I visited a small maker of farm machinery that sells from a catalogue to rice growers' co-operatives and spraying contractors. Their customers work plots too wet or too small for a tractor, and still spray from a tank on the back. They want a four-rotor crop-spraying drone of the 10 litre class, 300 a year.

What it has to do:
- Carry 10 litres (10 kg) of spray and weigh 14.5 kg without liquid, batteries included. Take-off then stays under the 25 kg limit of the lighter pilot's licence.
- Fly for 8 minutes from a full tank.
- Spray at least 2 litres a minute and cover a strip 3 m wide or more from about 2 m up.
- Pack by hand, without tools, into a space of 1.2 by 0.8 m and 0.9 m high for the road.
- Work in its own spray mist, in dust and in rain. It lands on field tracks, sometimes with a full tank.

What it has to fit:
- The dealers already stock and charge one battery pack: 22.2 V, 16 Ah, 200 by 76 by 63 mm, 1.9 kg. We use that pack, as many as it takes.
- Growers buy standard 110 degree flat-fan tips with a 15 mm flange and 10 mm flats. These must go in without an adapter, with the fan lying across the direction of flight.

The aim is a works cost of about 2,800 euros without batteries. The customer is a metalworking shop with a good welder, and buys its mouldings outside. It has no dust extraction for carbon fibre, so any carbon part would have to be bought finished. Two fitters do all the assembly, so they want units that can be built and tested on the bench.

The designer's answer:

**1. What the full tank asks of the rotors**

My running total of the pieces is about 16.6 kg without liquid, above the brief's 14.5 kg. I size for the heavier figure: 26.6 kg × 9.81 / 4 = 65 N per rotor in hover. For climbing and control I allow 120 N each, or 480 N against 261 N of weight, a ratio of 1.8.

The load cases follow:
- 120 N upward at the end of an arm.
- 10 kg × 9.81 × 1.8 = 180 N of liquid on the tank's hangers.
- 4.5 bar in the spray line when every tip is blocked.

**2. Two packs, in series**

A 762 mm propeller should need about 2.3 N m at 2,800 rpm in hover. That is 2.3 × 293 = 674 W, or 2.7 kW for four. With losses I expect 70 A at 44.4 V. Using 80% of 16 Ah gives 16 × 0.8 / 70 × 60 = 11 minutes.

One pack would make the craft lighter, but at 22.2 V it would still give about 125 A and last 6 minutes. Two in parallel would double the current to the motors.

The motor kit is an 8318 outrunner of 100 rpm per volt. It gives 2.6 N m rated and 4.5 N m peak, against 2.3 N m in hover and an estimated 4.2 N m at 120 N and 3,750 rpm. Unloaded it would reach 4,440 rpm. The propeller is driven directly.

**3. Folding 2.2 m of rotors into a pallet's footprint**

The arms swing sideways through 130 degrees and lie round the frame. Arms that fold down would hang 445 + 58 = 503 mm below a pivot 509 mm up, with their motors in the grass and among the legs.

Rigid propellers fail too. A folded motor sits 275 mm from the centre line, so tips 381 mm further out would make the load 1.3 m long. Each blade therefore folds on its own bolt.

**4. An arm lock without play**

The lock pin stands 22 mm from the arm's pivot and the rotor 445 mm from it, so 0.1 mm of play at a plain pin would become 2 mm at the rotor. A sprung pin with a 6 degree taper wedges the knuckle against its stop instead. It can sink 2 mm further as the seat wears. A knob lifts it 6 mm, and a second catch holds the arm folded.

**5. Arms in aluminium tube**

The arm is 7075-T6 tube, 30 mm across with a 1 mm wall. Its weakest section is at the peg hole inside the knuckle: 120 N × 386 mm = 46 N m, over 575 mm³, is 81 MPa. At the hole's edge it is about three times that, against a yield near 500 MPa. Fatigue there has still to be worked out.

Carbon tube of the same size would save about 40 g an arm, but would have to be bought finished. The cost aim decides for aluminium.

**6. Two thin plates instead of one thick one**

Each arm root brings 120 N × 456 mm = 55 N m into the frame. Two plates of 2 mm phenolic laminate, 68 mm apart between their middles, take it as 800 N of push and pull. Four M4 screws share that, at 200 / (4 × 2) = 25 MPa in the sheet. The top plate is the one pushed, and I haven't yet worked out when it buckles between its standoffs.

A single 10 mm plate could carry the bending, but would weigh 2.0 kg against 0.8 kg for the pair. The gap also becomes a bay for the electronics.

**7. Blades that pull 2.2 kN**

At 3,750 rpm each blade pulls about 2.2 kN on its sleeve. The root is 44 mm wide round a 16.2 mm eye and 5.5 mm thick, so the stress beside the eye is 2,200 / (27.8 × 5.5) = 14 MPa. With lift added I estimate 36 MPa at the neck, still to be tested. Blades are glass-filled nylon, paired to 0.1 g.

**8. A tank that hangs loose**

The polyethylene tank hangs by two ears on the landing gear's stems. The holes are 24 mm round 18 mm stems, so 3 mm a side takes up shrinkage and warmth. The belly tapers to a sump, which drains it and leaves room for the pump behind. A raised line on both sides, 57 mm below the top, marks ten litres.

The filler neck reaches down inside the tank to the same level. Once its lip is under, the air above the line can't get out, and only the neck still fills: π × 42² × 79 mm = 0.44 litres. On level ground the tank is therefore full at about 10.5 litres. With a short neck it would take about 16.7, and a careless filling would bring the craft to some 33 kg.

**9. Gear and booms**

Each side of the gear is one bent loop of 18 by 1.2 mm 6061 tube. The crossbars have a 2.5 mm wall, since they take the side load of a landing with drift.

The booms hinge on the braces and rise 18 degrees. Level, their outer nozzles would end less than 50 mm above the ground; now they end about 230 mm above it. The nozzles stand about 345 and 865 mm from the centre line.

**10. The spray line**

Liquid runs from the sump strainer through a 10 mm hose to a bought diaphragm pump (5 l/min, 3.5 bar), then in 8 mm hose through a flow meter and a cross to both booms. Four tips give 4 × 0.6 = 2.4 l/min at 3 bar. The nozzle cap closes with a quarter turn and keys the tip's flats, so the fan can't be set askew. A cock on the cross bleeds the pump, and lets it empty the tank into a can.

**11. Mist, leads and compass**

- The battery tray shuts the hatch on a sponge gasket, and membranes let the bay breathe.
- Power and signal leads run inside the arms, with a bight in the bay that pays out as an arm folds.
- The speed controllers are potted and sit in the motor mounts.
- The satellite receiver and its compass stand on a mast about 100 mm above the frame, away from the battery current.

**How it is made**

- Plates, walls and battery tray: routed from sheet, with no tooling.
- Arm roots, knuckles and mounts: milled 6061. Motor parts, pins and mast fittings: turned. At 300 to 1,200 a year neither justifies a casting die.
- Blades, nozzle bodies and nozzle caps: injection moulded, since their shapes would take long to cut and each is needed 1,200 times a year.
- Tank: rotomoulded, because its mould is cheap enough for 300 a year. The shape needs 1 degree of draft and round corners.
- Gear: bent soft, welded in a jig, then aged as a whole to regain most of its strength, and powder coated.
- Flight board's case: sintered nylon, without a mould.

**Order of assembly**

1. Dowel and screw the arm roots and posts to the bottom plate; fit the boards and bond the walls.
2. Build the gear with pump, flow meter and boom brackets; hang the tank; bolt the gear on with four M8 screws.
3. Close the top plate with its sockets, mast and aerial.
4. Build each motor and arm on the bench, then hang the arms and fit their locks.
5. Fit booms and nozzles, then the balanced propellers, battery tray and packs. Plug in last.

For service, a propeller comes off whole by four screws. The gear comes off with its tank by screws reached through plugged holes in the top plate, once its leads are unplugged in the bay.

**Check against the brief**

- 10 litres: not shown. The fill line rests on my volume estimate, with nothing to spare; the first tank must be filled by weight, and line and neck moved to suit.
- 14.5 kg without liquid, under 25 kg at take-off: missed. At an estimated 16.6 kg, a pilot with the lighter licence may load about 8 litres (25 − 16.6 = 8.4 kg). 16.6 − 14.5 = 2.1 kg must come out before release. The milled arm parts, the gear and the tank weigh only about 4.8 kg together, so the frame, motor parts, propellers and booms must give some of it too; how much each can spare has to be worked out.
- 8 minutes: 11 estimated; to be tested.
- 2 l/min: met, 2.3 l/min by the tips' rating. The nozzles' check valves take 0.7 bar of the pump's 3.5, which leaves 2.8 bar. For 2 l/min the tips need 3 × (2 / 2.4)² = 2.1 bar, so 0.7 bar is left for hoses, strainers and meter.
- Strip of 3 m: to be tested.
- Packed size: met, about 1.0 by 0.7 m and 0.77 m high, without tools.
- Battery pack: two fit, at 200 by 76 by 63 mm each. The brief gives neither plug nor discharge rate, so the buyer must be asked about both; the peak is 190 A.
- Spray tips: met, with 16.4 mm for the 15 mm flange, 10.2 mm for the flats and the fan across the flight.
- Mist, dust and rain: to be tested, after seals are added where the lock tracks' slots open into the bay.
- Landing with a full tank: to be tested, once the legs' bending at touchdown is worked out.
- Cost: not costed; parts and hours must be priced against the 2,800 euros. Laminate sheet, aluminium tube, the rotomoulded tank and the bought motor kit and pump serve it.
- Bench units: met by the arms, gear, booms and propellers.
- 300 a year with two fitters: not shown until the assembly is timed.

Limits and open risks:
- Four rotors can't fly on after one fails. The flight board is therefore to hold the craft (not in the model yet) to 6 m/s and 10 m up, from which it falls for √(2 × 10 / 9.81) = 1.4 s and carries 6 × 1.4 = 8.4 m. The rotors still turning can throw it further, so the handbook is to keep people 30 m clear of its path. That throw has to be worked out, and the buyer, who asked for four rotors, told of the risk.
- The long neck stops the filling at 10.5 litres only on level ground. With the nose up, the tank takes some 0.6 litres more for each degree of slope, so the handbook is to ask for a level place and a look at the line. A bubble level by the filler must be added too.
- Full thrust on all rotors draws about 190 A. A 150 A fuse would carry that only briefly and, melting in flight, drop the craft, so the fuse is rated for 200 A. The battery plugs carry 110 A steadily and 300 A at peak. The flight board therefore allows full thrust for 10 s at a time, in which the 8.4 mm² leads warm by about 26 degrees. It then eases the throttle to 110 A in all, which still lifts (110 / 70)^(2/3) = 1.35 times the full weight.
- With the arms folded, the booms fold 55 degrees of their 72.

The 2.1 kg weight saving, the seals at the lock tracks, the flight limits and the bubble level aren't in the model that follows, and release waits for them.

design.py (build123d, millimetres) builds the pieces and their assembly, and ends with product, the parts list, where each made piece names the folder of its shop programs. Its other words: bodies: what moves as one, the first standing still; joins: how the copies of a body hold; joints: a tree, each at 0 in the pose drawn; stops: copies that meet at the end of a range; springs: their two ends; cables: drawn only; order: each copy with the way it comes from, and how far; show: about six seconds of the product at work; carries: the load of its use; yearly: how many are made in a year; spec: the ratings, loads, sizes and flows of such a product; drives: what moves each axis; tools: tool points with their payload; balances: it walks, flies, swims or balances. Part 1 of 4:

FILE: design.py
"""Four-rotor crop sprayer, 10 litre class: folding arms, folding propellers, welded landing gear, two spray booms."""

import math
from functools import cache

from build123d import *


UP = (Align.CENTER, Align.CENTER, Align.MIN)
DOWN = (Align.CENTER, Align.CENTER, Align.MAX)
CUT = Mode.SUBTRACT
PITCH = {3: 0.5, 4: 0.7, 5: 0.8, 6: 1, 8: 1.25}
CLEAR = {3: 3.4, 4: 4.5, 5: 5.5, 8: 9}
G14_D, G14_PITCH = 13.16, 1.337  # ISO 228 G1/4
LEAD_IN, GRIP = 0.5, 0.04  # GRIP: how far a side a plastic push-in part is oversize


def sin(a):
    return math.sin(math.radians(a))


def cos(a):
    return math.cos(math.radians(a))


def tan(a):
    return math.tan(math.radians(a))


def both(x, y):
    """The four places mirrored about both axes."""
    return [(x, y), (-x, y), (-x, -y), (x, -y)]


def round_about(r, count, start=0):
    return [(r * cos(start + 360 * k / count), r * sin(start + 360 * k / count)) for k in range(count)]


# Centre frame. The filler is the front (-x); the booms run along y.
DECK_Z, SHEET, GAP = 474, 2, 66
FLOOR_Z, ROOF_Z = DECK_Z + SHEET, DECK_Z + SHEET + GAP
TOP_Z, ARM_Z = ROOF_Z + SHEET, FLOOR_Z + GAP / 2
ARMS = [45, 135, 225, 315]
PLATE_HALF, WALL_MID, WALL_L = 198, 194, 295
TABS, TAB_L, TAB_SLOT, TAB_RELIEF = [-100, 0, 100], 20, (21.5, 2.2), 1.5  # 0.1 of play all round, so that the walls carry shear
WALL_NOTCH = (13, 7)  # for the knuckle's lock track
VENT_SLOT, VENT_PATCH = (76, 12), (92, 28, 0.3)  # a membrane behind the slot lets the bay breathe and keeps spray out
LAMP_HOLE, KEY_HOLE = 9, 8  # a key reaches the legs' screws through plugged holes in the top plate
STANDOFF_AF, STANDOFF_THREAD = 7, 10
STANDOFFS, TRAY_POSTS = both(42, 180) + both(180, 76) + both(38, 94), both(114, 62)  # the inner eight carry the packs and keep the top plate from buckling
HATCH, BATTERY_TRAY = (190, 116, 20), (246, 142, 9)  # the tray shuts the hatch over boards and fuse
HATCH_SEAL, SPONGE_T, SPONGE_SET = 10, 3, 2  # the seal's width; sponge rubber, free and squeezed
TRAY_EARS = (160, 172, 5)  # they stand out beyond the seal, and the straps are looped round them
GROMMET_AT, GROMMET_HOLE, BUSHING_HEAD = (112, -166), 16, 1.5
SOCKETS, SOCKET_CUTOUT, SOCKET_SCREWS = [(-160, 36), (-160, -36)], (18.4, 35.4), 22  # QS8 panel socket
MAST_AT, AERIAL_AT, AERIAL_HOLE = (143, 0), (178, -118), 6.5
BATTERY, BATTERY_X, PAD_T = (200, 76, 63), 6, 3
BELT_X, BELT_W, BELT_T, BELT_SLOT = [-56, 52], 25, 1.5, (31, 4)
BELT_Y, TRAY_Z = BATTERY[1] + BELT_T - BELT_SLOT[1] / 2, TOP_Z + SPONGE_SET
PAD_Z = TRAY_Z + SHEET

# Boards
STACK, POST_AF, POST_H, DAMPER_H, BOARD_T = both(28, 28), 5.5, 8, 16, 1.6
POWER_BOARD_AF, FLIGHT_BOARD_W, PUMP_EDGE, SUPPLY_EDGE = 130, 70, 270, 90
POWER_Z = FLOOR_Z + POST_H
CASE_W, CASE_R, CASE_WALL, CASE_PLAY, CASE_POST, CASE_UNDER, CASE_OVER, CASE_NOTCH = 82, 4, 1.5, 0.3, 7, 3, 6.5, 2.8  # the flight board's case
CASE_Z = POWER_Z + BOARD_T + DAMPER_H
FLIGHT_Z = CASE_Z + CASE_UNDER
BATTERY_PADS, PAD_HOLE = [(-46, 11), (-46, -11)], 5  # plus, minus
PORTS = {"esc 1": (0, 17), "esc 2": (90, 17), "esc 3": (180, 17), "esc 4": (270, 17), "rear lamp": (0, 6.5), "satellite": (0, -5.25), "radio": (0, -17),
         "front lamp": (180, 0), "pump": (270, 6), "flow": (270, -5), "radar": (270, -16), "supply": (90, 0)}  # edge of the flight board, place along it
RECEIVER_AT = (150, -45)
FUSE_X, FUSE_HOLDER, FUSE_HOLES = -83, (26, 60, 20), [(0, 22), (0, -22)]
XT60, XT30, GH4 = (15.5, 8.2, 7.6, 16), (10.2, 5.2, 6, 13), (8.2, 4.2, 4.1, 3)  # wide, high, length of the socket's nose or body, length of the plug
GH6 = (10.7, *GH4[1:])  # JST GH with six poles, for the 5 V lead alone, so that it can't change places with a signal lead
GH_SET_BACK, PLUG_BASE, XT60_PINS, XT30_PINS = 1, 9.6, (7.7, 3.6, 2.7), (8.1, 2.5, 1.9)  # the pins: behind the edge, beside the middle, hole

# Arm fold: x along the arm from the fork's face
ROOT_R, DIHEDRAL = 246, 2
FORK_W, FORK_BACK, FORK_WEB, FORK_FLANGE, FORK_RIB, CHANNEL_R = 64, 30, 4, 6.5, 2.5, 6.5
FLANGE_NOTCH, CHEEK_WINDOWS, CHEEK_WINDOW = (36, 22, 9), [(13, -21), (31, 0)], 16  # the notch: wide, deep, radius
CHEEK_KNEE, CHEEK_L, CHEEK_NOSE, CHEEK_R, CHEEK_LOW, CHEEK_BEVEL = 16, 44, 12, 10, -27, (7, 4)
FORK_SCREWS = [(x, y) for x in (-10, -24) for y in (25, -25)]
DOWELS, DOWEL = [(-17, 25), (-17, -25)], (3, 8)  # ISO 2338; they place the fork on the bottom plate
PIVOT, PIVOT_D, BUSH_D, BUSH_L, BUSH_T = (11, 22), 8, 10, 7.5, 1
KNUCKLE_H, KNUCKLE_W, KNUCKLE_L, KNUCKLE_END, KNUCKLE_SEAT = 40, 38, 36, 86, 22
LOBE_R, LOBE_FLAT, FOLD = 10.5, 52.8, 130  # the lobe's flat meets the fork when the arm is folded
FORK_GAP = KNUCKLE_H + 2 * BUSH_T + 0.1
CABLE_WAY, WAY_ROUND, WAY_RUN_OUT = 22, 3, 0.15  # its mouths are rounded, since the leads slide over them
LOCK_X, LOCK_D, LOCK_TRAVEL, LOCK_DEEP = PIVOT[0], 8, 6, 5
# The pin's taper locks itself, and wedges the knuckle against its stop, open or folded. It bears on one flank of its seat, and can sink further as that wears.
LOCK_TAPER, LOCK_CONE, LOCK_BIAS, LOCK_RESERVE, LOCK_SEAT_D, CATCH_D = 6, 7, 0.2, 2, 10, 8
TRACK_W, TRACK_T, TRACK_PLAY, TRACK_SLOT_Y = 14, 5, 0.5, -10  # the pin rides on this from seat to catch; it swings through a slot in the fork's web
LOCK_COLLAR, LOCK_STEM, LOCK_THREAD = (12, 2), 6, 8
HOUSING_X, HOUSING_W, HOUSING_H, HOUSING_R, HOUSING_SCREWS, HOUSING_FLOOR = (-28, 22), 20, 20, 6, [(-21, 0), (-9, 0)], 6
SPRING_D, SPRING_WIRE, SPRING_FITTED, SPRING_FREE = 9, 0.8, 14, 20  # 8 N seated, 16 N lifted
KNOB_D, KNOB_NECK, KNOB_H = 15, 9, 15

# Tube clamp at both ends of an arm
TUBE_D, TUBE_WALL, COLLAR_D, COLLAR_FLAT = 30, 1, 37, 18
TUBE_PLAY = 0.15  # stock tube is up to 0.1 over, and anodised
TUBE_BORE = TUBE_D + TUBE_PLAY
LUG_Y, LUG_H, LUG_R, SLIT = 27, 14, 6.5, 1.5
SLIT_D, SLIT_Y, SLIT_L = 40, 33.5, 22  # the slit ends in the saw's radius
CLAMP_SCREWS, CLAMP_Y, PEG_FROM_END = [8, 24], 22, 16

# Motor mount: x along the arm from the rotor's axis
ARM_L = 456
MOUNT_BACK, MOUNT_NOSE, MOUNT_W, MOUNT_TOP, MOUNT_LOW = 66, 58, 58, 22, -20.5
MOUNT_WALL, MOUNT_ROOF, MOUNT_END, MOUNT_SEAT, COVER_T = 2, 3, 116, 68, 1.5
COVER_SCREWS, COVER_BOSS = [(-59, 23), (-59, -23), (39, 21), (39, -21)], 4
PHASE_HOLE, ESC_SIZE, ESC_X = (-32.5, 12), (74, 34, 17), -4
TUBE_L = ARM_L - MOUNT_SEAT - KNUCKLE_SEAT

# Motor, size 8318
MOTOR_D, STATOR_D, STATOR_H, STATOR_Z, STATOR_BORE, SLOTS, POLES, AIR_GAP = 92, 83, 18, 9, 34, 36, 40, 0.4
BASE_D, BASE_T, BASE_STEP, TOWER_H = 88, 3, 48, 28
MOTOR_SCREWS, HUB_SCREWS = round_about(20, 4, 45), round_about(11.5, 4, 45)
SHAFT_D, BEARING_D, BEARING_W, SPACER_L, LIP_D = 12, 24, 6, 13, 21  # bearings 6901
RING_Z, RING_BORE = (4.5, 33), 88
BELL_SEAT = 2 * (BEARING_W + SPACER_L)
BELL_TOP, BELL_HUB, BELL_CROWN, SHAFT_HEAD = 46, 34, 42, (16, 3)
BELL_RIM, BELL_BREAK = RING_Z[1] + 3, 0.5  # the rim's edge is broken, since a hand holds the bell there
WINDOWS, WINDOW_R, WINDOW_RIB, WINDOW_CORNER = 6, (25, 40), 7, 3.5

# Folding propeller, 30 x 10.5 inch: 65 N at 2800 rpm and 2.3 N m in hover, 120 N at 3750 rpm and 4.2 N m
BOLT_R, HUB_END, HUB_MID, BOSS_D = 34, 13, 17, 24
YOKE_T, YOKE_H, STRAP_T, STRAP_H, STRAP_HOLE = 4, 7, 2.5, 4.5, 6
ROOT_D, ROOT_H, SHIM_T, SLEEVE_D, SLEEVE_SEAT, LAND = 44, 5.5, 1, 16, 2, 0.8  # a blade pulls 2.2 kN at 3750 rpm: 14 MPa beside the eye, 24 on the sleeve
GATE_X = 0.3 - ROOT_D / 2
BLADE_Z = BELL_TOP + YOKE_H + SHIM_T + ROOT_H / 2
BLADE_ROWS = [  # x from the bolt, leading edge y and z, trailing edge y and z, thickness
    (10, 19, 0, -19, 0, 5.2), (20, 20, 0, -21, 0, 5.3), (33, 21, 1, -25, -2, 5.5), (48, 22, 3, -32, -9, 5.5), (65, 23, 5, -38, -15, 5.4),
    (85, 24, 6, -40, -15, 5.2), (115, 25, 7, -40, -12, 5), (150, 25, 7, -39, -8, 4.6), (190, 24, 8, -37, -4, 4.1), (230, 22, 8, -33, -1, 3.6),
    (270, 19, 9, -29, 2, 3.1), (305, 16, 10, -24, 5, 2.6), (330, 11, 11, -19, 7, 2.2), (347, 2, 11, -14, 9, 1.6)]
CAMBER = 0.025  # of the chord, over that of a flat underside
AIRFOIL = [(0, 0), (0.04, 0.42), (0.14, 0.82), (0.32, 1), (0.55, 0.84), (0.78, 0.47), (1, 0)]
BLADE_FOLD = (-128, 140)  # back against the yoke, forward against the other blade
ROTOR_HAND, ROTOR_HEADING = [-1, 1, -1, 1], [30, -5, -35, 46]

# Tank: z from its top. The rated 10 litres stand at the fill line
TANK_Z, TANK_WALL = 470, 2.5
TANK_FRONT, TANK_REAR, TANK_HALF = -178, 243, 118
TANK_KNEE, TANK_DEEP, TANK_R, TANK_CORNER, SUMP = 112, 218, 20, 18, 17
RIM_H, RIM_OUT, RIM_R, RIM_CORNER, EAR_HALF, EAR_Y = 26, 8, 6, 40, 96, 193
EAR_HOLE, EAR_DRAFT = 24, 3  # 3 a side round the legs' stems takes up 1% of shrinkage and 30 K of warmth
TANK_BLEND, TANK_DRAFT = 1.5, 1
GUTTERS, GUTTER_R, GUTTER_DEEP = [-126, 0, 126], 12, 6  # they stiffen the top, and drain to both sides
FILLER_X, NOSE_R, NOSE_ROOT, NOSE_L, NOSE_DEEP, NOSE_SLOPE = -300, 52, 66, 175, 88, 10
NECK_D, NECK_H, NECK_PITCH, NECK_BORE, NECK_THREAD, MOUTH_D, OUTLET_D = 96, 22, 3, 84, 15, 89, 24
NECK_RELIEF, CAP_MOUTH = (92, 1.5, 6), (96.6, 2.5)  # both threads run out free: diameter, from, to; diameter, depth
FLUTE_X, FLUTE_R, FLUTE_DEEP, FLUTE_EDGE = 122, 22, 8, 9
FILL_Z, FILL_L, FILL_R, FILL_PROUD = -57, 80, 2, 0.6  # the fill line on both sides, engraved in the mould, from which the tank shrinks clear
CAP_WALL, CAP_H, CAP_RIBS, VENT_D, GASKET_T, GASKET_SET = 3, 24, 6, 6, 2, 1.6
OUTLET_FLANGE = (32, 7)

# Landing gear
LEG_X, LEG_Y, LEG_D, LEG_WALL, LEG_BEND = 68, 165, 18, 1.2, 54
LEG_TOP, KNEE_Z, SPREAD, SPLAY, ARCH, ARCH_R = 441, 365, 40, 10, 5, 1500
BAR_D, BRACE_Z, CROSSBAR_Z = 16, 128, 228
BRACE_WALL, CROSSBAR_WALL = 1, 2.5  # the crossbars take the side load of a landing with drift
WELD_VENT = 3  # under the middle of each crossbar, which its welds close at both ends
PLUG_D, PLUG_COLLAR, PLUG_SPIGOT, PLUG_THREAD = 18, 44, 14, 18
WRAP_D, WRAP_L, WRAP_ARC = 25, 40, 100

# Pump tray, on the rear crossbar
TRAY_Y, TRAY_T, TRAY_WINDOW = 60, 2, (-18, -68, 20, 52)
TRAY_CORNERS = [(-82, -138), (30, -138), (62, -92), (62, -32), (38, -20), (38, 36), (-38, 36), (-38, -92), (-82, -104)]
PUMP_FEET, BUFFER_H, PUMP_AXIS, PORT_Y = both(29, 24), 10, 25, -46
METER_AT, METER_SCREWS, METER_AXIS = (16, -118), [(16, -105), (16, -131)], 7
CROSS_AT, CROSS_HOLE, RADAR_AT, RADAR_SCREWS = (-60, -118), (-12, -12), (37, -62), [(52, -42), (52, -82)]

# Boom: x outward from its pivot, z square to it
BOOM_RISE, BOOM_D, BOOM_WALL, BOOM_END = 18, 20, 1, 648
BOOM_FOLD = 90 - BOOM_RISE
SADDLE, SADDLE_SCREWS, BRACKET_W, BRACKET_BACK, BRACKET_CHEEK, SADDLE_CAP_H = (-26, 22), 13, 22, -45, 7, 11
TONGUE_D, TONGUE_W, TONGUE_X, SOCKET_D, SOCKET_END, SOCKET_SEAT = 18, 12, (-34, 23), 24, 52, 27
BOND_PLAY = 0.25  # room for the epoxy between the socket and its anodised stock tube
BOOM_WASHER = (15, 5.3, 1.2)
BRACKET_SLOT = TONGUE_W + 2 * BOOM_WASHER[2] + 0.05
BRACKET_FRONT = -TONGUE_D / 2 * tan(BOOM_FOLD / 2)  # stops the boom upright
NOZZLES, CLIP_D, CLIP_W, CLIP_EAR, CLIP_BOLT = [88, 636], 25, 9, (37, 9), 17
BARREL_D, BARREL_Z, BARREL_BORE, BARB_D, BARB_TOP, BARB_BORE = 18, (-46, 8), 12, 6.5, 26, 3.5
NOZZLE_LUG, NOZZLE_REACH, NOZZLE_RIB = (4.5, 16), 19, (2, 8, 2.5)  # two ribs astride the clip's ear keep the nozzle upright
TIP_FLANGE, TIP_D, TIP_FLATS = (15, 2), 12, 10  # ISO 8169 flanged tip
NUT_D, NUT_H, NUT_FLOOR, NUT_STEP, WING_SPAN = 24, 29, 2.5, 8, 42
# Quarter-turn cap: it keys the tip's flats
BAYONET, BAYONET_Z, BAYONET_PLAY, BAYONET_RAMP, DETENT = (23.4, 6, 5), 20, 0.3, 1, 0.3  # the body's lugs: over both, wide, high; their top in the cap
STRAINER_Z = BARREL_Z[0] - GASKET_SET - 1  # a gasket lies on each side of the strainer's flange
NUT_Z = STRAINER_Z - GASKET_SET - TIP_FLANGE[1] - NUT_FLOOR
TEE_D, TEE_REACH, TEE_HOLE, HOSE_D, SUCTION_D = 14, 21, 13, 8, 10
TEE_SLEEVE = (6, 4.2, TEE_D)  # carries the clip's screw through the tee
HOSE_CLAMP_Z, HOSE_Y, WASHER_T = 12.5, (BOOM_D + HOSE_D) / 2 + 0.3, 0.8  # on a barb; beside the boom; M4 washers, wherever a screw bears on plastic
TIE, TIES = (3.6, 1.2), [300, 405, 510]

# Satellite mast
MAST_D, MAST_BORE, MAST_L, MAST_SEAT, PUCK = 10, 8, 92, 4, (66, 13)  # the lead's plug passes the bore
MAST_BOSS, MAST_SPIGOT, MAST_PEG = 16, 11, 6  # a peg so far from each end of the tube keeps the compass's heading
FOOT_SCREWS, PUCK_SCREWS = ([(r * cos(a), r * sin(a)) for a in (0, 105, 255)] for r in (11.5, 15))  # uneven, so that they fit one way only
PEG_HOLE = 3.1


# Features that several pieces share

def revolved(outside, inside=()):
    """The half section of a turned piece, from its outside and inside outlines (radius, z), both with z rising."""
    inside = inside or [(0, outside[0][1]), (0, outside[-1][1])]
    with BuildSketch(Plane.XZ) as section:
        Polygon(*outside, *reversed(inside), align=None)
    return section.sketch


def tap_drill(d):
    return {8: 6.8}.get(d, round(d - PITCH[d], 1))


def blind_thread(d, depth):
    """A tapped hole down from the current places, drilled three pitches deeper."""
    Cylinder(d / 2, depth, align=DOWN, mode=CUT)
    Cylinder(tap_drill(d) / 2, depth + 3 * PITCH[d], align=DOWN, mode=CUT)


def rounded_mouth(r):
    """The half section of what a rounding cutter takes from the mouth of a cable way, below z = 0."""
    way = CABLE_WAY / 2 - WAY_RUN_OUT
    with BuildSketch(Plane.XZ) as section:
        Rectangle(way + r, r, align=(Align.MIN, Align.MAX))
        with Locations((way + r, -r)):
            Circle(r, mode=CUT)
    return section.sketch


def sleeve(outside, bore, length):
    with BuildPart() as part:
        Cylinder(outside / 2, length, align=UP)
        Cylinder(bore / 2, length, align=UP, mode=CUT)
    return part.part


# Centre frame

def on_arms(points):
    """Places given from a fork's face, on all four corners of a plate."""
    return [((ROOT_R + x) * cos(a) - y * sin(a), (ROOT_R + x) * sin(a) + y * cos(a)) for a in ARMS for x, y in points]


def plate_outline(notched):
    corner, notch = PLATE_HALF * math.sqrt(2) - ROOT_R, HOUSING_W / 2 + 0.5
    edge = [(0, -notch), (HOUSING_X[0] - 1, -notch), (HOUSING_X[0] - 1, notch), (0, notch)] if notched else []
    with BuildSketch() as outline:
        Polygon(*on_arms([(0, -corner), *edge, (0, corner)]), align=None)
        fillet(outline.vertices(), 3.5)
    return outline.sketch


def tab_slots():
    return [Rot(0, 0, 90 * k) * Pos(x, WALL_MID) for k in range(4) for x in TABS]


def top_plate_openings():
    with BuildSketch() as openings:
        RectangleRounded(*HATCH)
        with Locations(SOCKETS):
            RectangleRounded(*SOCKET_CUTOUT, 1.5)
    return openings.sketch


PLATE_SCREWS = on_arms(FORK_SCREWS) + STANDOFFS
MAST_SCREWS = [(MAST_AT[0] + x, MAST_AT[1] + y) for x, y in FOOT_SCREWS]
SOCKET_HOLES = [(x, y + s * SOCKET_SCREWS) for x, y in SOCKETS for s in (1, -1)]
BOTTOM_HOLES = {PEG_HOLE: on_arms(DOWELS), CLEAR[3]: STACK, CLEAR[4]: PLATE_SCREWS + TRAY_POSTS + [(FUSE_X, y) for _, y in FUSE_HOLES], CLEAR[8]: both(LEG_X, LEG_Y), GROMMET_HOLE: [GROMMET_AT]}
TOP_HOLES = {CLEAR[3]: SOCKET_HOLES + MAST_SCREWS, CLEAR[4]: PLATE_SCREWS + TRAY_POSTS, AERIAL_HOLE: [AERIAL_AT], KEY_HOLE: both(LEG_X, LEG_Y), MAST_SPIGOT + 0.1: [MAST_AT]}


def frame_plate(holes, top):
    with BuildPart() as plate:
        extrude(plate_outline(top), SHEET)
        with BuildSketch():
            with Locations(tab_slots()):
                SlotOverall(*TAB_SLOT)
            for d, places in holes.items():
                with Locations(places):
                    Circle(d / 2)
            if top:
                add(top_plate_openings())
        extrude(amount=SHEET, mode=CUT)
    return plate.part


def make_bottom_plate():
    return frame_plate(BOTTOM_HOLES, top=False)


def make_top_plate():
    return frame_plate(TOP_HOLES, top=True)


def wall_outline():
    with BuildSketch() as outline:
        Rectangle(WALL_L, GAP)
        with Locations([(x, 0) for x in TABS]):
            Rectangle(TAB_L, GAP + 2 * SHEET)
        chamfer([v for v in outline.vertices() if abs(v.Y) > GAP / 2 + 1], LEAD_IN)
        with Locations([(x + dx, y) for x in TABS for dx, y in both(TAB_L / 2 + TAB_RELIEF, GAP / 2)]):
            Circle(TAB_RELIEF, mode=CUT)
        with Locations((WALL_L / 2, (TRACK_T - KNUCKLE_H) / 2)):
            RectangleRounded(2 * WALL_NOTCH[0], WALL_NOTCH[1], TAB_RELIEF, mode=CUT)
    return outline.sketch


def make_side_wall():
    with BuildPart() as wall:
        with BuildSketch():
            add(wall_outline())
            SlotOverall(*VENT_SLOT, mode=CUT)
        extrude(amount=SHEET)
    return wall.part


def make_end_wall():
    with BuildPart() as wall:
        extrude(wall_outline(), SHEET)
        Hole(LAMP_HOLE / 2)
    return wall.part


STANDOFF_R, STANDOFF_CHAMFER = 4.2, 1
STANDOFF_OUTSIDE = [(STANDOFF_R - STANDOFF_CHAMFER, 0), (STANDOFF_R, STANDOFF_CHAMFER), (STANDOFF_R, GAP - STANDOFF_CHAMFER), (STANDOFF_R - STANDOFF_CHAMFER, GAP)]


def make_standoff():
    with BuildPart() as standoff:
        with BuildSketch():
            RegularPolygon(STANDOFF_AF / 2, 6, major_radius=False)
        extrude(amount=GAP)
        revolve(revolved(STANDOFF_OUTSIDE), mode=Mode.INTERSECT)
        with Locations(Pos(0, 0, GAP), Rot(180, 0, 0)):
            blind_thread(4, STANDOFF_THREAD)
    return standoff.part


def battery_tray_outline():
    with BuildSketch() as outline:
        RectangleRounded(*BATTERY_TRAY)
        RectangleRounded(*TRAY_EARS)
        fillet([outline.vertices().sort_by_distance(p)[0] for p in both(TRAY_EARS[0] / 2, BATTERY_TRAY[1] / 2)], TRAY_EARS[2])
    return outline.sketch


def strap_slots():
    with BuildSketch() as slots:
        with Locations([(x, s * BELT_Y) for x in BELT_X for s in (1, -1)]):
            SlotOverall(*BELT_SLOT)
    return slots.sketch


def make_battery_tray():
    with BuildPart() as tray:
        extrude(battery_tray_outline(), SHEET)
        extrude(strap_slots(), SHEET, mode=CUT)
        with Locations(TRAY_POSTS):
            Hole(CLEAR[4] / 2)
    return tray.part


HATCH_GASKET = (HATCH[0] + 2 * HATCH_SEAL, HATCH[1] + 2 * HATCH_SEAL, HATCH[2] + HATCH_SEAL)


def make_hatch_gasket():
    with BuildPart() as gasket:
        with BuildSketch():
            RectangleRounded(*HATCH_GASKET)
            RectangleRounded(*HATCH, mode=CUT)
        extrude(amount=SPONGE_T)
    return gasket.part


BATTERY_PAD = (BATTERY[0], BATTERY_TRAY[1], 8)


def make_battery_pad():
    with BuildPart() as pad:
        with BuildSketch():
            RectangleRounded(*BATTERY_PAD)
        extrude(amount=PAD_T)
    return pad.part


def circuit_board(outline, holes):
    with BuildPart() as board:
        extrude(outline, BOARD_T)
        for d, places in {3.2: STACK, **holes}.items():
            with Locations(places):
                Hole(d / 2)
    return board.part


def make_power_board():
    with BuildSketch() as outline:
        RegularPolygon(POWER_BOARD_AF / 2, 8, major_radius=False, rotation=22.5)
    pins = {hole: [Rot(0, 0, a) * Pos(POWER_BOARD_AF / 2 - back, s * beside) for a in edges for s in (1, -1)] for (back, beside, hole), edges in ((XT60_PINS, ARMS), (XT30_PINS, [PUMP_EDGE]))}
    return circuit_board(outline.sketch, {PAD_HOLE: BATTERY_PADS, **pins})


def make_flight_board():
    with BuildSketch() as outline:
        Rectangle(FLIGHT_BOARD_W, FLIGHT_BOARD_W)
    return circuit_board(outline.sketch, {})


def case_half(width, corner, high, post):
    """A square tray, open upward, with a post for each of the board's screws."""
    with BuildPart() as half:
        with BuildSketch():
            RectangleRounded(width, width, corner)
        extrude(amount=high)
        with BuildSketch(Plane.XY.offset(CASE_WALL)):
            RectangleRounded(width - 2 * CASE_WALL, width - 2 * CASE_WALL, corner - CASE_WALL)
        extrude(amount=high, mode=CUT)
        with Locations(STACK):
            Cylinder(CASE_POST / 2, post, align=UP)
            Hole(CLEAR[3] / 2)
    return half.part


def make_case_base():
    return case_half(CASE_W, CASE_R, CASE_UNDER + BOARD_T + 0.5, CASE_UNDER)


def make_case_lid():
    """It lies on its back. Its skirt laps the base and shuts in sockets, plugs and barometer; each lead leaves by a notch, which is then filled with silicone."""
    lap, high = CASE_WALL + CASE_PLAY, CASE_OVER + BOARD_T + CASE_UNDER - 1
    with BuildPart() as lid:
        add(case_half(CASE_W + 2 * lap, CASE_R + lap, high, CASE_OVER))
        with Locations([Rot(0, 0, -a) * Pos(CASE_W / 2, -along, CASE_OVER - GH4[1] / 2) for a, along in PORTS.values()]):
            Cylinder(CASE_NOTCH / 2, 3 * lap, rotation=(0, 90, 0), mode=CUT)
            Box(3 * lap, CASE_NOTCH, high, align=UP, mode=CUT)
    return lid.part


FOOT_H, FOOT_FLANGE, SEAT_H, SEAT_FLANGE, MAST_FIT = 16, (30, 5), 11, (40, 3), MAST_D / 2 + 0.05
FOOT_OUTSIDE = [(MAST_SPIGOT / 2 - 0.3, -SHEET), (MAST_SPIGOT / 2, 0.3 - SHEET), (MAST_SPIGOT / 2, 0), (FOOT_FLANGE[0] / 2, 0), (FOOT_FLANGE[0] / 2, FOOT_FLANGE[1]),
                (MAST_BOSS / 2, FOOT_FLANGE[1]), (MAST_BOSS / 2, FOOT_H - LEAD_IN), (MAST_BOSS / 2 - LEAD_IN, FOOT_H)]
FOOT_INSIDE = [(MAST_BORE / 2, -SHEET), (MAST_BORE / 2, MAST_SEAT), (MAST_FIT, MAST_SEAT), (MAST_FIT, FOOT_H)]
SEAT_OUTSIDE = [(MAST_BOSS / 2 - LEAD_IN, -SEAT_H), (MAST_BOSS / 2, LEAD_IN - SEAT_H), (MAST_BOSS / 2, 1), (SEAT_FLANGE[0] / 2, 1), (SEAT_FLANGE[0] / 2, SEAT_FLANGE[1])]
SEAT_INSIDE = [(MAST_FIT, -SEAT_H), (MAST_FIT, 0), (MAST_BORE / 2, 0), (MAST_BORE / 2, SEAT_FLANGE[1])]
MAST_PEGS = [MAST_PEG, MAST_L - MAST_PEG]


def peg_hole(d, z):
    """A hole through the wall on the +x side."""
    with Locations(Location((0, 0, z), (0, 90, 0))):
        Cylinder(d / 2, MAST_BOSS, align=UP, mode=CUT)


def make_mast_foot():
    with BuildPart() as foot:
        revolve(revolved(FOOT_OUTSIDE, FOOT_INSIDE))
        with Locations(FOOT_SCREWS):
            Hole(1.5)
        peg_hole(3, MAST_SEAT + MAST_PEG)
    return foot.part


def make_mast():
    with BuildPart() as mast:
        add(sleeve(MAST_D, MAST_BORE, MAST_L))
        for z in MAST_PEGS:
            peg_hole(PEG_HOLE, z)
    return mast.part


def make_puck_seat():
    with BuildPart() as seat:
        revolve(revolved(SEAT_OUTSIDE, SEAT_INSIDE))
        with Locations(PUCK_SCREWS):
            Hole(CLEAR[3] / 2)
        peg_hole(3, -MAST_PEG)
    return seat.part


# Arm fold and lock

def fork_outline():
    half = FORK_W / 2
    with BuildSketch() as outline:
        Polygon((-FORK_BACK, -half), (CHEEK_KNEE, -half), (CHEEK_L, -CHEEK_NOSE), (CHEEK_L, CHEEK_NOSE), (CHEEK_KNEE, half), (-FORK_BACK, half), align=None)
        fillet(outline.vertices().filter_by_position(Axis.X, 0, CHEEK_L), CHEEK_R)
    return outline.sketch


def flange_notch():
    wide, deep, radius = FLANGE_NOTCH
    with BuildSketch() as notch:
        with Locations((-FORK_BACK, 0)):
            RectangleRounded(2 * deep, wide, radius)
    return notch.sketch


def fork_channel():
    """The room between the flanges, seen along the arm: a rib closes the side on which the web stays whole."""
    with BuildSketch(Plane.YZ.offset(-FORK_WEB)) as channel:
        with Locations((FORK_RIB - FORK_W / 2, 0)):
            RectangleRounded(FORK_W + 2 * CHANNEL_R, GAP - 2 * FORK_FLANGE, CHANNEL_R, align=(Align.MIN, Align.CENTER))
    return channel.sketch


def track_slot():
    low = KNUCKLE_H / 2 - TRACK_T - TRACK_PLAY
    with BuildSketch(Plane.YZ) as slot:
        with Locations(((TRACK_SLOT_Y + FORK_W / 2) / 2, (low + FORK_GAP / 2) / 2)):
            SlotCenterToCenter(FORK_W / 2 - TRACK_SLOT_Y, FORK_GAP / 2 - low)
    return slot.sketch


def make_fork():
    top, (upper, lower) = GAP / 2, CHEEK_BEVEL
    with BuildPart() as fork:
        extrude(fork_outline(), top, both=True)
        with BuildSketch(Plane.XZ):
            Rectangle(2 * CHEEK_L, FORK_GAP, align=(Align.MIN, Align.CENTER))
            Polygon((CHEEK_L - upper, top), (CHEEK_L, top - upper), (CHEEK_L, top), align=None)
            Polygon((0, CHEEK_LOW), (0, -top), (CHEEK_L, -top), (CHEEK_L, CHEEK_LOW + lower), (CHEEK_L - lower, CHEEK_LOW), align=None)
        extrude(amount=FORK_W, both=True, mode=CUT)
        extrude(fork_channel(), -FORK_BACK, mode=CUT)
        extrude(track_slot(), -FORK_WEB, mode=CUT)
        extrude(flange_notch(), -top, mode=CUT)
        with Locations(CHEEK_WINDOWS):
            Hole(CHEEK_WINDOW / 2)
        with Locations(Plane.YZ):
            Hole(CABLE_WAY / 2, FORK_WEB)
        for mouth in (Plane.YZ, Plane.ZY.offset(FORK_WEB)):
            revolve(mouth * rounded_mouth(FORK_WEB / 2), Axis.X, mode=CUT)
        with Locations((*PIVOT, top)):
            CounterSinkHole(PIVOT_D / 2, PIVOT_D / 2 + 0.3, GAP, 90)
        with Locations((LOCK_X, 0, top)):
            CounterSinkHole(LOCK_D / 2, LOCK_D / 2 + 0.3, top, 90)
        with Locations(FORK_SCREWS):
            Hole(2)
        with Locations([(*p, top) for p in HOUSING_SCREWS]):
            Hole(2, top)
        with Locations([(*p, -top) for p in DOWELS]):
            Cylinder(DOWEL[0] / 2, top, align=UP, mode=CUT)
    return fork.part


def collar_outline(side):
    """A tube clamp seen along its tube: a ring with a flat on top, and a lug on that side."""
    with BuildSketch() as outline:
        Circle(COLLAR_D / 2)
        with Locations((side * LUG_Y / 2, 0)):
            Rectangle(LUG_Y, LUG_H)
        fillet([v for v in outline.vertices() if abs(abs(v.Y) - LUG_H / 2) < 0.01 and abs(v.X) < COLLAR_D / 2], LUG_R)
        fillet([v for v in outline.vertices() if abs(v.X) > LUG_Y - 0.01], 1.5)
        with Locations((0, COLLAR_FLAT)):
            Rectangle(COLLAR_D, COLLAR_D, align=(Align.CENTER, Align.MIN), mode=CUT)
    return outline.sketch


def collar_cuts(mouth, side, depth, length):
    """Bore, cable way, slit and screw holes of a tube clamp. mouth: its end face, z out of the bore, y up."""
    with Locations(mouth):
        CounterSinkHole(TUBE_BORE / 2, TUBE_BORE / 2 + LEAD_IN, depth, 90)
        Cylinder(CABLE_WAY / 2, length, align=DOWN, mode=CUT)
        with Locations((side * SLIT_Y, 0, 0)):
            Box(SLIT_D, SLIT, 2 * SLIT_L, mode=CUT)
            with Locations((0, 0, -SLIT_L)):
                Cylinder(SLIT_D / 2, SLIT, rotation=(90, 0, 0), mode=CUT)
        with Locations([Location((side * CLAMP_Y, 0, -z), (-90, 0, 0)) for z in CLAMP_SCREWS]):
            Cylinder(2, COLLAR_D, align=DOWN, mode=CUT)
            Cylinder(CLEAR[4] / 2, COLLAR_D, align=UP, mode=CUT)
            with Locations((0, 0, LUG_H / 2)):
                Cylinder(4, COLLAR_D, align=UP, mode=CUT)
        with Locations(Location((0, 0, -PEG_FROM_END), (-90, 0, 0))):
            Cylinder(1.5, COLLAR_D, align=UP, mode=CUT)


def knuckle_plan():
    """The knuckle seen from above: the body with its lobe, and the strip that the collar is cut from, into whose side the lug runs out."""
    (x, y), half, end = PIVOT, KNUCKLE_W / 2, KNUCKLE_END + 1.5
    flat = (x + LOBE_R * cos(LOBE_FLAT), y + LOBE_R * sin(LOBE_FLAT))
    foot = (flat[0] + (flat[1] - half) * tan(LOBE_FLAT), half)
    lug = (KNUCKLE_L + LUG_R + 1, -half)
    with BuildSketch() as outline:
        with BuildLine():
            Polyline((x - LOBE_R, y), (0, half - 7), (0, -half), lug, (lug[0], -LUG_Y - 1), (end, -LUG_Y - 1), (end, half), foot, flat)
            RadiusArc(flat, (x - LOBE_R, y), -LOBE_R)
        make_face()
        fillet([outline.vertices().sort_by_distance(p)[0] for p in (foot, lug)], LUG_R)
        fillet(outline.vertices().sort_by_distance((0, -half))[0], 3)
    return outline.sketch


def on_track(fold, ahead=0):
    """Where the pin stands on the knuckle at that fold; ahead: so much further along the track."""
    a = -90 - fold - math.degrees(ahead / PIVOT[1])
    return PIVOT[0] + PIVOT[1] * cos(a), PIVOT[1] + PIVOT[1] * sin(a)


def track_plan():
    """The knuckle seen from above with its lock track: a fan about the pivot, whose end is round and runs into the lobe's flat."""
    (x, y), end, r = PIVOT, on_track(FOLD), TRACK_W / 2
    last, lean = -90 - FOLD, math.degrees(math.acos((LOBE_R - r) / y))
    rim = [(x + (y + r) * cos(a), y + (y + r) * sin(a)) for a in (-90, -90 - FOLD / 2, last)]
    leaves, meets = ((p[0] + radius * cos(last - lean), p[1] + radius * sin(last - lean)) for p, radius in ((end, r), (PIVOT, LOBE_R)))
    with BuildSketch() as outline:
        with BuildLine():
            ThreePointArc(*rim)
            RadiusArc(rim[-1], leaves, r)
            Polyline(leaves, meets, rim[0])
        make_face()
        add(knuckle_plan())
        fillet(outline.vertices().sort_by_distance((0, -r))[0], LUG_R)
    return outline.sketch


LOCK_SEAT_AT, CATCH_AT, LOCK_SEAT_H = on_track(0, -LOCK_BIAS), on_track(FOLD, LOCK_BIAS), LOCK_DEEP + LOCK_RESERVE
RISE = Rot(0, -DIHEDRAL, 0)
KNUCKLE_MOUTH = Plane(RISE * Plane.YZ.offset(KNUCKLE_END).location)
MOUNT_MOUTH = Plane((-MOUNT_END, 0, 0), x_dir=(0, -1, 0), z_dir=(-1, 0, 0))


def make_knuckle():
    with BuildPart() as knuckle:
        extrude(knuckle_plan(), KNUCKLE_H / 2, both=True)
        split(bisect_by=KNUCKLE_MOUTH.offset(KNUCKLE_L - KNUCKLE_END), keep=Keep.BOTTOM)
        with BuildSketch(KNUCKLE_MOUTH):
            add(collar_outline(-1))
        extrude(amount=KNUCKLE_L - KNUCKLE_END)
        extrude(knuckle_plan(), KNUCKLE_H, both=True, mode=Mode.INTERSECT)
        with BuildSketch(Plane.XY.offset(KNUCKLE_H / 2)):
            add(track_plan())
            Rectangle(2 * KNUCKLE_SEAT, 2 * KNUCKLE_END, mode=Mode.INTERSECT)
        extrude(amount=-TRACK_T)
        collar_cuts(KNUCKLE_MOUTH, -1, KNUCKLE_END - KNUCKLE_SEAT, KNUCKLE_END + 2)
        revolve(Plane.ZY * rounded_mouth(WAY_ROUND), Axis.X, mode=CUT)
        with Locations((*PIVOT, KNUCKLE_H / 2), Location((*PIVOT, -KNUCKLE_H / 2), (180, 0, 0))):
            CounterSinkHole(BUSH_D / 2, BUSH_D / 2 + LEAD_IN, KNUCKLE_H, 90)
        with Locations((*LOCK_SEAT_AT, KNUCKLE_H / 2)):
            Hole(LOCK_SEAT_D / 2, LOCK_SEAT_H)
        with Locations(CATCH_AT):
            Hole(CATCH_D / 2)
    return knuckle.part


def housing_outline():
    with BuildSketch() as outline:
        with Locations((sum(HOUSING_X) / 2, 0)):
            RectangleRounded(HOUSING_X[1] - HOUSING_X[0], HOUSING_W, HOUSING_R)
    return outline.sketch


HOUSING_BORES = [(LOCK_STEM + 0.1, HOUSING_H), (SPRING_D + 0.5, LOCK_RESERVE + LOCK_COLLAR[1] + SPRING_FITTED), (LOCK_COLLAR[0] + 0.5, LOCK_RESERVE + LOCK_COLLAR[1] + LOCK_TRAVEL)]


def make_lock_housing():
    with BuildPart() as housing:
        extrude(housing_outline(), HOUSING_H)
        chamfer(housing.faces().sort_by(Axis.Z)[-1].edges(), 2)
        with Locations((LOCK_X, 0)):
            for d, depth in HOUSING_BORES:
                Cylinder(d / 2, depth, align=UP, mode=CUT)
        with Locations([(*p, HOUSING_H) for p in HOUSING_SCREWS]):
            CounterBoreHole(CLEAR[4] / 2, 4, HOUSING_H - HOUSING_FLOOR)
    return housing.part


KNOB_Z, PIN_R, PIN_NOSE = HOUSING_H + 0.5, LOCK_D / 2 - 0.015, 0.8
LOCK_TIP = LOCK_RESERVE + (GAP - KNUCKLE_H) / 2 + LOCK_DEEP


def taper_r(above_tip):
    return PIN_R - (LOCK_CONE - above_tip) * tan(LOCK_TAPER)


LOCK_SEAT_OUTSIDE = [(LOCK_SEAT_D / 2 - 0.2, -LOCK_SEAT_H), (LOCK_SEAT_D / 2 + 0.02, 0.6 - LOCK_SEAT_H), (LOCK_SEAT_D / 2 + 0.02, 0)]
LOCK_SEAT_INSIDE = [(taper_r(-LOCK_RESERVE) + LOCK_BIAS, -LOCK_SEAT_H), (taper_r(LOCK_DEEP) + LOCK_BIAS, 0)]
PIN_OUTSIDE = [(taper_r(0) - PIN_NOSE, -LOCK_TIP), (taper_r(PIN_NOSE), PIN_NOSE - LOCK_TIP), (PIN_R, LOCK_CONE - LOCK_TIP), (PIN_R, 0),
               (LOCK_COLLAR[0] / 2, 0), (LOCK_COLLAR[0] / 2, LOCK_COLLAR[1]), (LOCK_STEM / 2, LOCK_COLLAR[1]),
               (LOCK_STEM / 2, KNOB_Z), (1.9, KNOB_Z), (1.9, KNOB_Z + 1.5), (2.5, KNOB_Z + 1.5), (2.5, KNOB_Z + LOCK_THREAD - 0.6), (1.9, KNOB_Z + LOCK_THREAD)]
KNOB_OUTSIDE = [(KNOB_NECK / 2 - LEAD_IN, 0), (KNOB_NECK / 2, LEAD_IN), (KNOB_NECK / 2, 6), (KNOB_D / 2, 9), (KNOB_D / 2, KNOB_H - 1), (KNOB_D / 2 - 1, KNOB_H)]


def make_lock_pin():
    with BuildPart() as pin:
        revolve(revolved(PIN_OUTSIDE))
    return pin.part


def make_lock_seat():
    with BuildPart() as seat:
        revolve(revolved(LOCK_SEAT_OUTSIDE, LOCK_SEAT_INSIDE))
    return seat.part


def make_lock_knob():
    with BuildPart() as knob:
        revolve(revolved(KNOB_OUTSIDE))
        with Locations(Rot(180, 0, 0)):
            blind_thread(5, LOCK_THREAD + 1.5)
    return knob.part


def make_lock_spring():
    return sleeve(SPRING_D, SPRING_D - 2 * SPRING_WIRE, SPRING_FITTED)


# Arm and motor mount

PEGS = [KNUCKLE_END - PEG_FROM_END, ARM_L - MOUNT_END + PEG_FROM_END]


def make_arm_tube():
    with BuildPart() as tube:
        with BuildSketch(Plane.YZ.offset(KNUCKLE_SEAT)):
            Circle(TUBE_D / 2)
            Circle(TUBE_D / 2 - TUBE_WALL, mode=CUT)
        extrude(amount=TUBE_L)
        with Locations([(x, 0) for x in PEGS]):
            Cylinder(PEG_HOLE / 2, TUBE_D, align=UP, mode=CUT)
    return tube.part


def mount_outline():
    half = MOUNT_W / 2
    with BuildSketch() as outline:
        with BuildLine():
            Polyline((MOUNT_NOSE - half, half), (-MOUNT_BACK, half), (-MOUNT_BACK, -half), (MOUNT_NOSE - half, -half))
            ThreePointArc((MOUNT_NOSE - half, -half), (MOUNT_NOSE, 0), (MOUNT_NOSE - half, half))
        make_face()
    return outline.sketch


def mount_room():
    with BuildSketch() as room:
        add(mount_outline())
        offset(amount=-MOUNT_WALL, kind=Kind.INTERSECTION)
        with Locations((-MOUNT_BACK, 0)):
            Rectangle(6, MOUNT_W, mode=CUT)
        for x, y in COVER_SCREWS:
            with Locations((x + math.copysign(10, x), y + math.copysign(10, y))):
                RectangleRounded(20 + 2 * COVER_BOSS, 20 + 2 * COVER_BOSS, COVER_BOSS, mode=CUT)
        offset(amount=-LUG_R)
        offset(amount=LUG_R)
    return room.sketch


def make_motor_mount():
    with BuildPart() as mount:
        with BuildSketch(Plane.XY.offset(MOUNT_LOW)):
            add(mount_outline())
        extrude(amount=MOUNT_TOP - MOUNT_LOW)
        chamfer(mount.faces().sort_by(Axis.Z)[-1].edges(), 1)
        with BuildSketch(Plane.XY.offset(MOUNT_LOW)):
            add(mount_room())
        extrude(amount=MOUNT_TOP - MOUNT_ROOF - MOUNT_LOW, mode=CUT)
        with BuildSketch(MOUNT_MOUTH):
            add(collar_outline(1))
        extrude(amount=MOUNT_BACK - MOUNT_END)
        collar_cuts(MOUNT_MOUTH, 1, MOUNT_END - MOUNT_SEAT, MOUNT_END - MOUNT_BACK + 6)
        Hole(LIP_D / 2)
        with Locations(MOTOR_SCREWS):
            Hole(CLEAR[4] / 2)
        with Locations((PHASE_HOLE[0], 0)):
            Hole(PHASE_HOLE[1] / 2)
        with Locations([Location((*p, MOUNT_LOW), (180, 0, 0)) for p in COVER_SCREWS]):
            blind_thread(3, 8)
    return mount.part


ESC_SCREWS = [(ESC_X + x, y) for x, y in both(30, 12)]


def make_mount_cover():
    with BuildPart() as cover:
        extrude(mount_outline(), COVER_T)
        with Locations(COVER_SCREWS + ESC_SCREWS):
            Hole(CLEAR[3] / 2)
    return cover.part


# Motor

def window_outline():
    """One cooling window of base and bell, about +x."""
    half = 180 / WINDOWS
    with BuildSketch() as window:
        Circle(WINDOW_R[1])
        Circle(WINDOW_R[0], mode=CUT)
        with Locations((WINDOW_RIB / 2 / sin(half), 0)):
            Polygon((0, 0), (MOTOR_D, -MOTOR_D * tan(half)), (MOTOR_D, MOTOR_D * tan(half)), align=None, mode=Mode.INTERSECT)
        fillet(window.vertices().filter_by(lambda v: abs(v.Y) > 1), WINDOW_CORNER)
    return window.sketch


def cut_windows():
    with BuildSketch() as windows:
        with PolarLocations(0, WINDOWS):
            add(window_outline())
    return windows.sketch


TOWER_R, BEARING_TOP = STATOR_BORE / 2 - 0.025, 2 * BEARING_W + SPACER_L
BASE_OUTSIDE = [(BASE_D / 2 - LEAD_IN, 0), (BASE_D / 2, LEAD_IN), (BASE_D / 2, BASE_T), (BASE_STEP / 2, BASE_T), (BASE_STEP / 2, STATOR_Z), (TOWER_R, STATOR_Z),
                (TOWER_R, TOWER_H - LEAD_IN), (TOWER_R - LEAD_IN, TOWER_H)]
BASE_INSIDE = [(BEARING_D / 2 + 0.3, 0), (BEARING_D / 2, 0.5), (BEARING_D / 2, BEARING_TOP), (LIP_D / 2, BEARING_TOP), (LIP_D / 2, TOWER_H)]
SPIGOT_R, SPIGOT_Z = RING_BORE / 2 - 0.025, RING_Z[1] - 3.5
BELL_OUTSIDE = [(SPIGOT_R - 0.3, SPIGOT_Z), (SPIGOT_R, SPIGOT_Z + 0.3), (SPIGOT_R, RING_Z[1]), (MOTOR_D / 2, RING_Z[1]), (MOTOR_D / 2, BELL_RIM - BELL_BREAK), (MOTOR_D / 2 - BELL_BREAK, BELL_RIM),
                (BELL_HUB / 2, BELL_CROWN), (BELL_HUB / 2, BELL_TOP - LEAD_IN), (BELL_HUB / 2 - LEAD_IN, BELL_TOP)]
BELL_INSIDE = [(SPIGOT_R - 2, SPIGOT_Z), (SPIGOT_R - 2, RING_Z[1] + 0.5), (BELL_HUB / 2, BELL_SEAT), (SHAFT_D / 2, BELL_SEAT), (SHAFT_D / 2, BELL_TOP)]
PRESS_R, SHAFT_END = SHAFT_D / 2 + 0.015, 0.3
SHAFT_OUTSIDE = [(SHAFT_D / 2 - LEAD_IN, SHAFT_END), (SHAFT_D / 2, SHAFT_END + LEAD_IN), (SHAFT_D / 2, BELL_SEAT), (PRESS_R, BELL_SEAT + 0.5), (PRESS_R, BELL_TOP), (SHAFT_HEAD[0] / 2 - 0.025, BELL_TOP),
                 (SHAFT_HEAD[0] / 2 - 0.025, BELL_TOP + SHAFT_HEAD[1] - LEAD_IN), (SHAFT_HEAD[0] / 2 - LEAD_IN, BELL_TOP + SHAFT_HEAD[1])]
SHAFT_SPACER, BEARING_SPACER = (15, SHAFT_D + 0.1), (BEARING_D - 0.1, LIP_D)


def make_motor_base():
    with BuildPart() as base:
        revolve(revolved(BASE_OUTSIDE, BASE_INSIDE))
        extrude(cut_windows(), BASE_T, mode=CUT)
        with Locations(MOTOR_SCREWS):
            Hole(2)
    return base.part


def make_bell_cap():
    with BuildPart() as cap:
        revolve(revolved(BELL_OUTSIDE, BELL_INSIDE))
        extrude(cut_windows(), BELL_TOP, mode=CUT)
        with Locations(HUB_SCREWS):
            Hole(1.5)
    return cap.part


def make_motor_shaft():
    with BuildPart() as shaft:
        revolve(revolved(SHAFT_OUTSIDE))
        with Locations(Location((0, 0, SHAFT_END), (180, 0, 0))):
            blind_thread(5, 11)
    return shaft.part


def make_shaft_spacer():
    return sleeve(*SHAFT_SPACER, SPACER_L)


def make_bearing_spacer():
    return sleeve(*BEARING_SPACER, SPACER_L)


def make_stator():
    with BuildPart() as stack:
        with BuildSketch(Plane.XY.offset(STATOR_Z)):
            Circle(29.5)
            with PolarLocations(35, SLOTS):
                Rectangle(12, 2.4)
            with PolarLocations(STATOR_D / 2 - 0.6, SLOTS):
                Rectangle(1.1, 5.4)
            Circle(STATOR_BORE / 2, mode=CUT)
            with PolarLocations(23, 8, 22.5):
                Circle(3.5, mode=CUT)
        extrude(amount=STATOR_H)
    return stack.part


def make_winding():
    with BuildPart() as winding:
        with Locations((0, 0, STATOR_Z + STATOR_H / 2)):
            with PolarLocations(35, SLOTS):
                Box(9.6, 5, STATOR_H + 6)
            with Locations((0, 0, -STATOR_H / 2 - 2)):
                Torus(30, 1.4)  # the wires between the coils
            with PolarLocations(35, SLOTS):
                Box(12, 2.4, STATOR_H, mode=CUT)
    return winding.part


def make_magnet_ring():
    inner = STATOR_D / 2 + AIR_GAP
    with BuildPart() as ring:
        with BuildSketch(Plane.XY.offset(RING_Z[0])):
            Circle(MOTOR_D / 2)
            Circle(RING_BORE / 2, mode=CUT)
        extrude(amount=RING_Z[1] - RING_Z[0])
        with BuildSketch(Plane.XY.offset(STATOR_Z - 1)):
            with PolarLocations(inner + 1.25, POLES):
                Rectangle(2.5, 5.4)
        extrude(amount=STATOR_H + 2)
    return ring.part


def make_bearing_inner():
    return sleeve(15.8, SHAFT_D, BEARING_W)


def make_bearing_outer():
    with BuildPart() as ring:
        add(sleeve(BEARING_D, 16.4, BEARING_W))
        chamfer([e for e in ring.edges().filter_by(GeomType.CIRCLE) if e.radius > 10], 0.3)
    return ring.part


def make_speed_controller():
    length, width, height = ESC_SIZE
    with BuildPart() as esc:
        with BuildSketch():
            RectangleRounded(length, width, 3)
        extrude(amount=9)
        with Locations((6, 0, 9)):
            Box(length - 24, width - 4, 3, align=UP)
        with Locations((6 - length / 2, 0, 0)):
            Box(12, width - 10, height + 4, align=UP)  # where the leads enter
        with Locations([Location((-12, y, height - 5), (0, 90, 0)) for y in (11, -11)]):
            Cylinder(5, 26)  # capacitors
        with Locations([(x - ESC_X, y) for x, y in ESC_SCREWS]):
            Cylinder(1.5, 6, align=UP, mode=CUT)
    return esc.part

# Propeller

def yoke_outline():
    lean = math.degrees(math.asin((HUB_MID - HUB_END) / BOLT_R))
    mid, end = (HUB_MID * sin(lean), HUB_MID * cos(lean)), (BOLT_R + HUB_END * sin(lean), HUB_END * cos(lean))
    with BuildSketch() as outline:
        with BuildLine():
            ThreePointArc((-mid[0], mid[1]), (0, HUB_MID), mid)
            ThreePointArc((-mid[0], -mid[1]), (0, -HUB_MID), (mid[0], -mid[1]))
            for s in (1, -1):
                ThreePointArc((s * end[0], end[1]), (s * (BOLT_R + HUB_END), 0), (s * end[0], -end[1]))
            for a, b in zip(both(*mid), both(*end)):
                Line(a, b)
        make_face()
    return outline.sketch


def strap_outline():
    with BuildSketch() as outline:
        SlotCenterToCenter(2 * BOLT_R, 2 * HUB_END)
    return outline.sketch


BOLTS = [(BOLT_R, 0), (-BOLT_R, 0)]
SLEEVE_L = ROOT_H + 2 * SHIM_T + 2 * SLEEVE_SEAT - 0.5  # short: the bolt sets the washers' friction, and a nut under the yoke locks it
BLADE_SLEEVE = (SLEEVE_D - 0.04, 13)


def hub_plate(outline, thick, high, hole):
    with BuildPart() as plate:
        extrude(outline, thick, dir=(0, 0, 1))
        with Locations(BOLTS):
            Cylinder(BOSS_D / 2, high, align=UP)
            with Locations((0, 0, high)):
                CounterBoreHole(hole / 2, SLEEVE_D / 2, SLEEVE_SEAT)
    return plate.part


def make_hub_yoke():
    with BuildPart() as yoke:
        add(hub_plate(yoke_outline(), YOKE_T, YOKE_H, 5))
        Hole(SHAFT_HEAD[0] / 2)
        with Locations(HUB_SCREWS):
            Hole(CLEAR[3] / 2)
    return yoke.part


def make_hub_strap():
    with BuildPart() as strap:
        add(hub_plate(strap_outline(), STRAP_T, STRAP_H, CLEAR[5]))
        with Locations(HUB_SCREWS):
            Hole(STRAP_HOLE / 2)  # the hub's screws pass, so that a propeller comes off whole
    return strap.part


def make_blade_sleeve():
    return sleeve(*BLADE_SLEEVE, SLEEVE_L)


def blade_line(hand, side, x, y1, z1, y0, z0, thick):
    """An airfoil from its leading edge back: side 1 is its back, -1 its face, 0 its mean line. It is even at the root and cambered further out."""
    arch = min(max(x - 20, 0) / 45, 1) * 0.3 * (thick - LAND) + min(max(x - 20, 0) / 65, 1) * CAMBER * (y1 - y0)
    points = [(x, hand * (y1 + (y0 - y1) * s), z1 + (z0 - z1) * s + arch * h + side * (LAND + (thick - LAND) * h) / 2) for s, h in AIRFOIL]
    return Edge.make_spline([Vector(p) for p in points], parameters=[0, 0.06, 0.16, 0.33, 0.55, 0.78, 1])


def blade_section(hand, *row):
    """Back and face, with a small land at both edges."""
    back, face = blade_line(hand, 1, *row), blade_line(hand, -1, *row)
    return Wire([back, Edge.make_line(back @ 1, face @ 1), face, Edge.make_line(face @ 0, back @ 0)])


@cache
def make_blade_ccw():
    with BuildPart() as blade:
        add(Solid.make_loft([blade_section(1, *row) for row in BLADE_ROWS]))
        for way in (0, 180):
            Cone(ROOT_D / 2, ROOT_D / 2 - 0.1, ROOT_H / 2, align=UP, rotation=(way, 0, 0))
        split(bisect_by=Plane.YZ.offset(GATE_X))
        Hole(SLEEVE_D / 2 + 0.1)
    return blade.part


def make_blade_cw():
    with BuildPart() as blade:
        add(make_blade_ccw())
        mirror(about=Plane.XZ, mode=Mode.REPLACE)
    return blade.part


# Tank

def creases(part):
    """The edges at which two faces of a part meet at an angle."""
    normals = {}
    for face in part.faces():
        for edge in face.edges():
            normals.setdefault(edge, []).append(face.normal_at(edge @ 0.5))
    return ShapeList(edge for edge, (one, *others) in normals.items() if others and one.get_angle(others[0]) > 10)
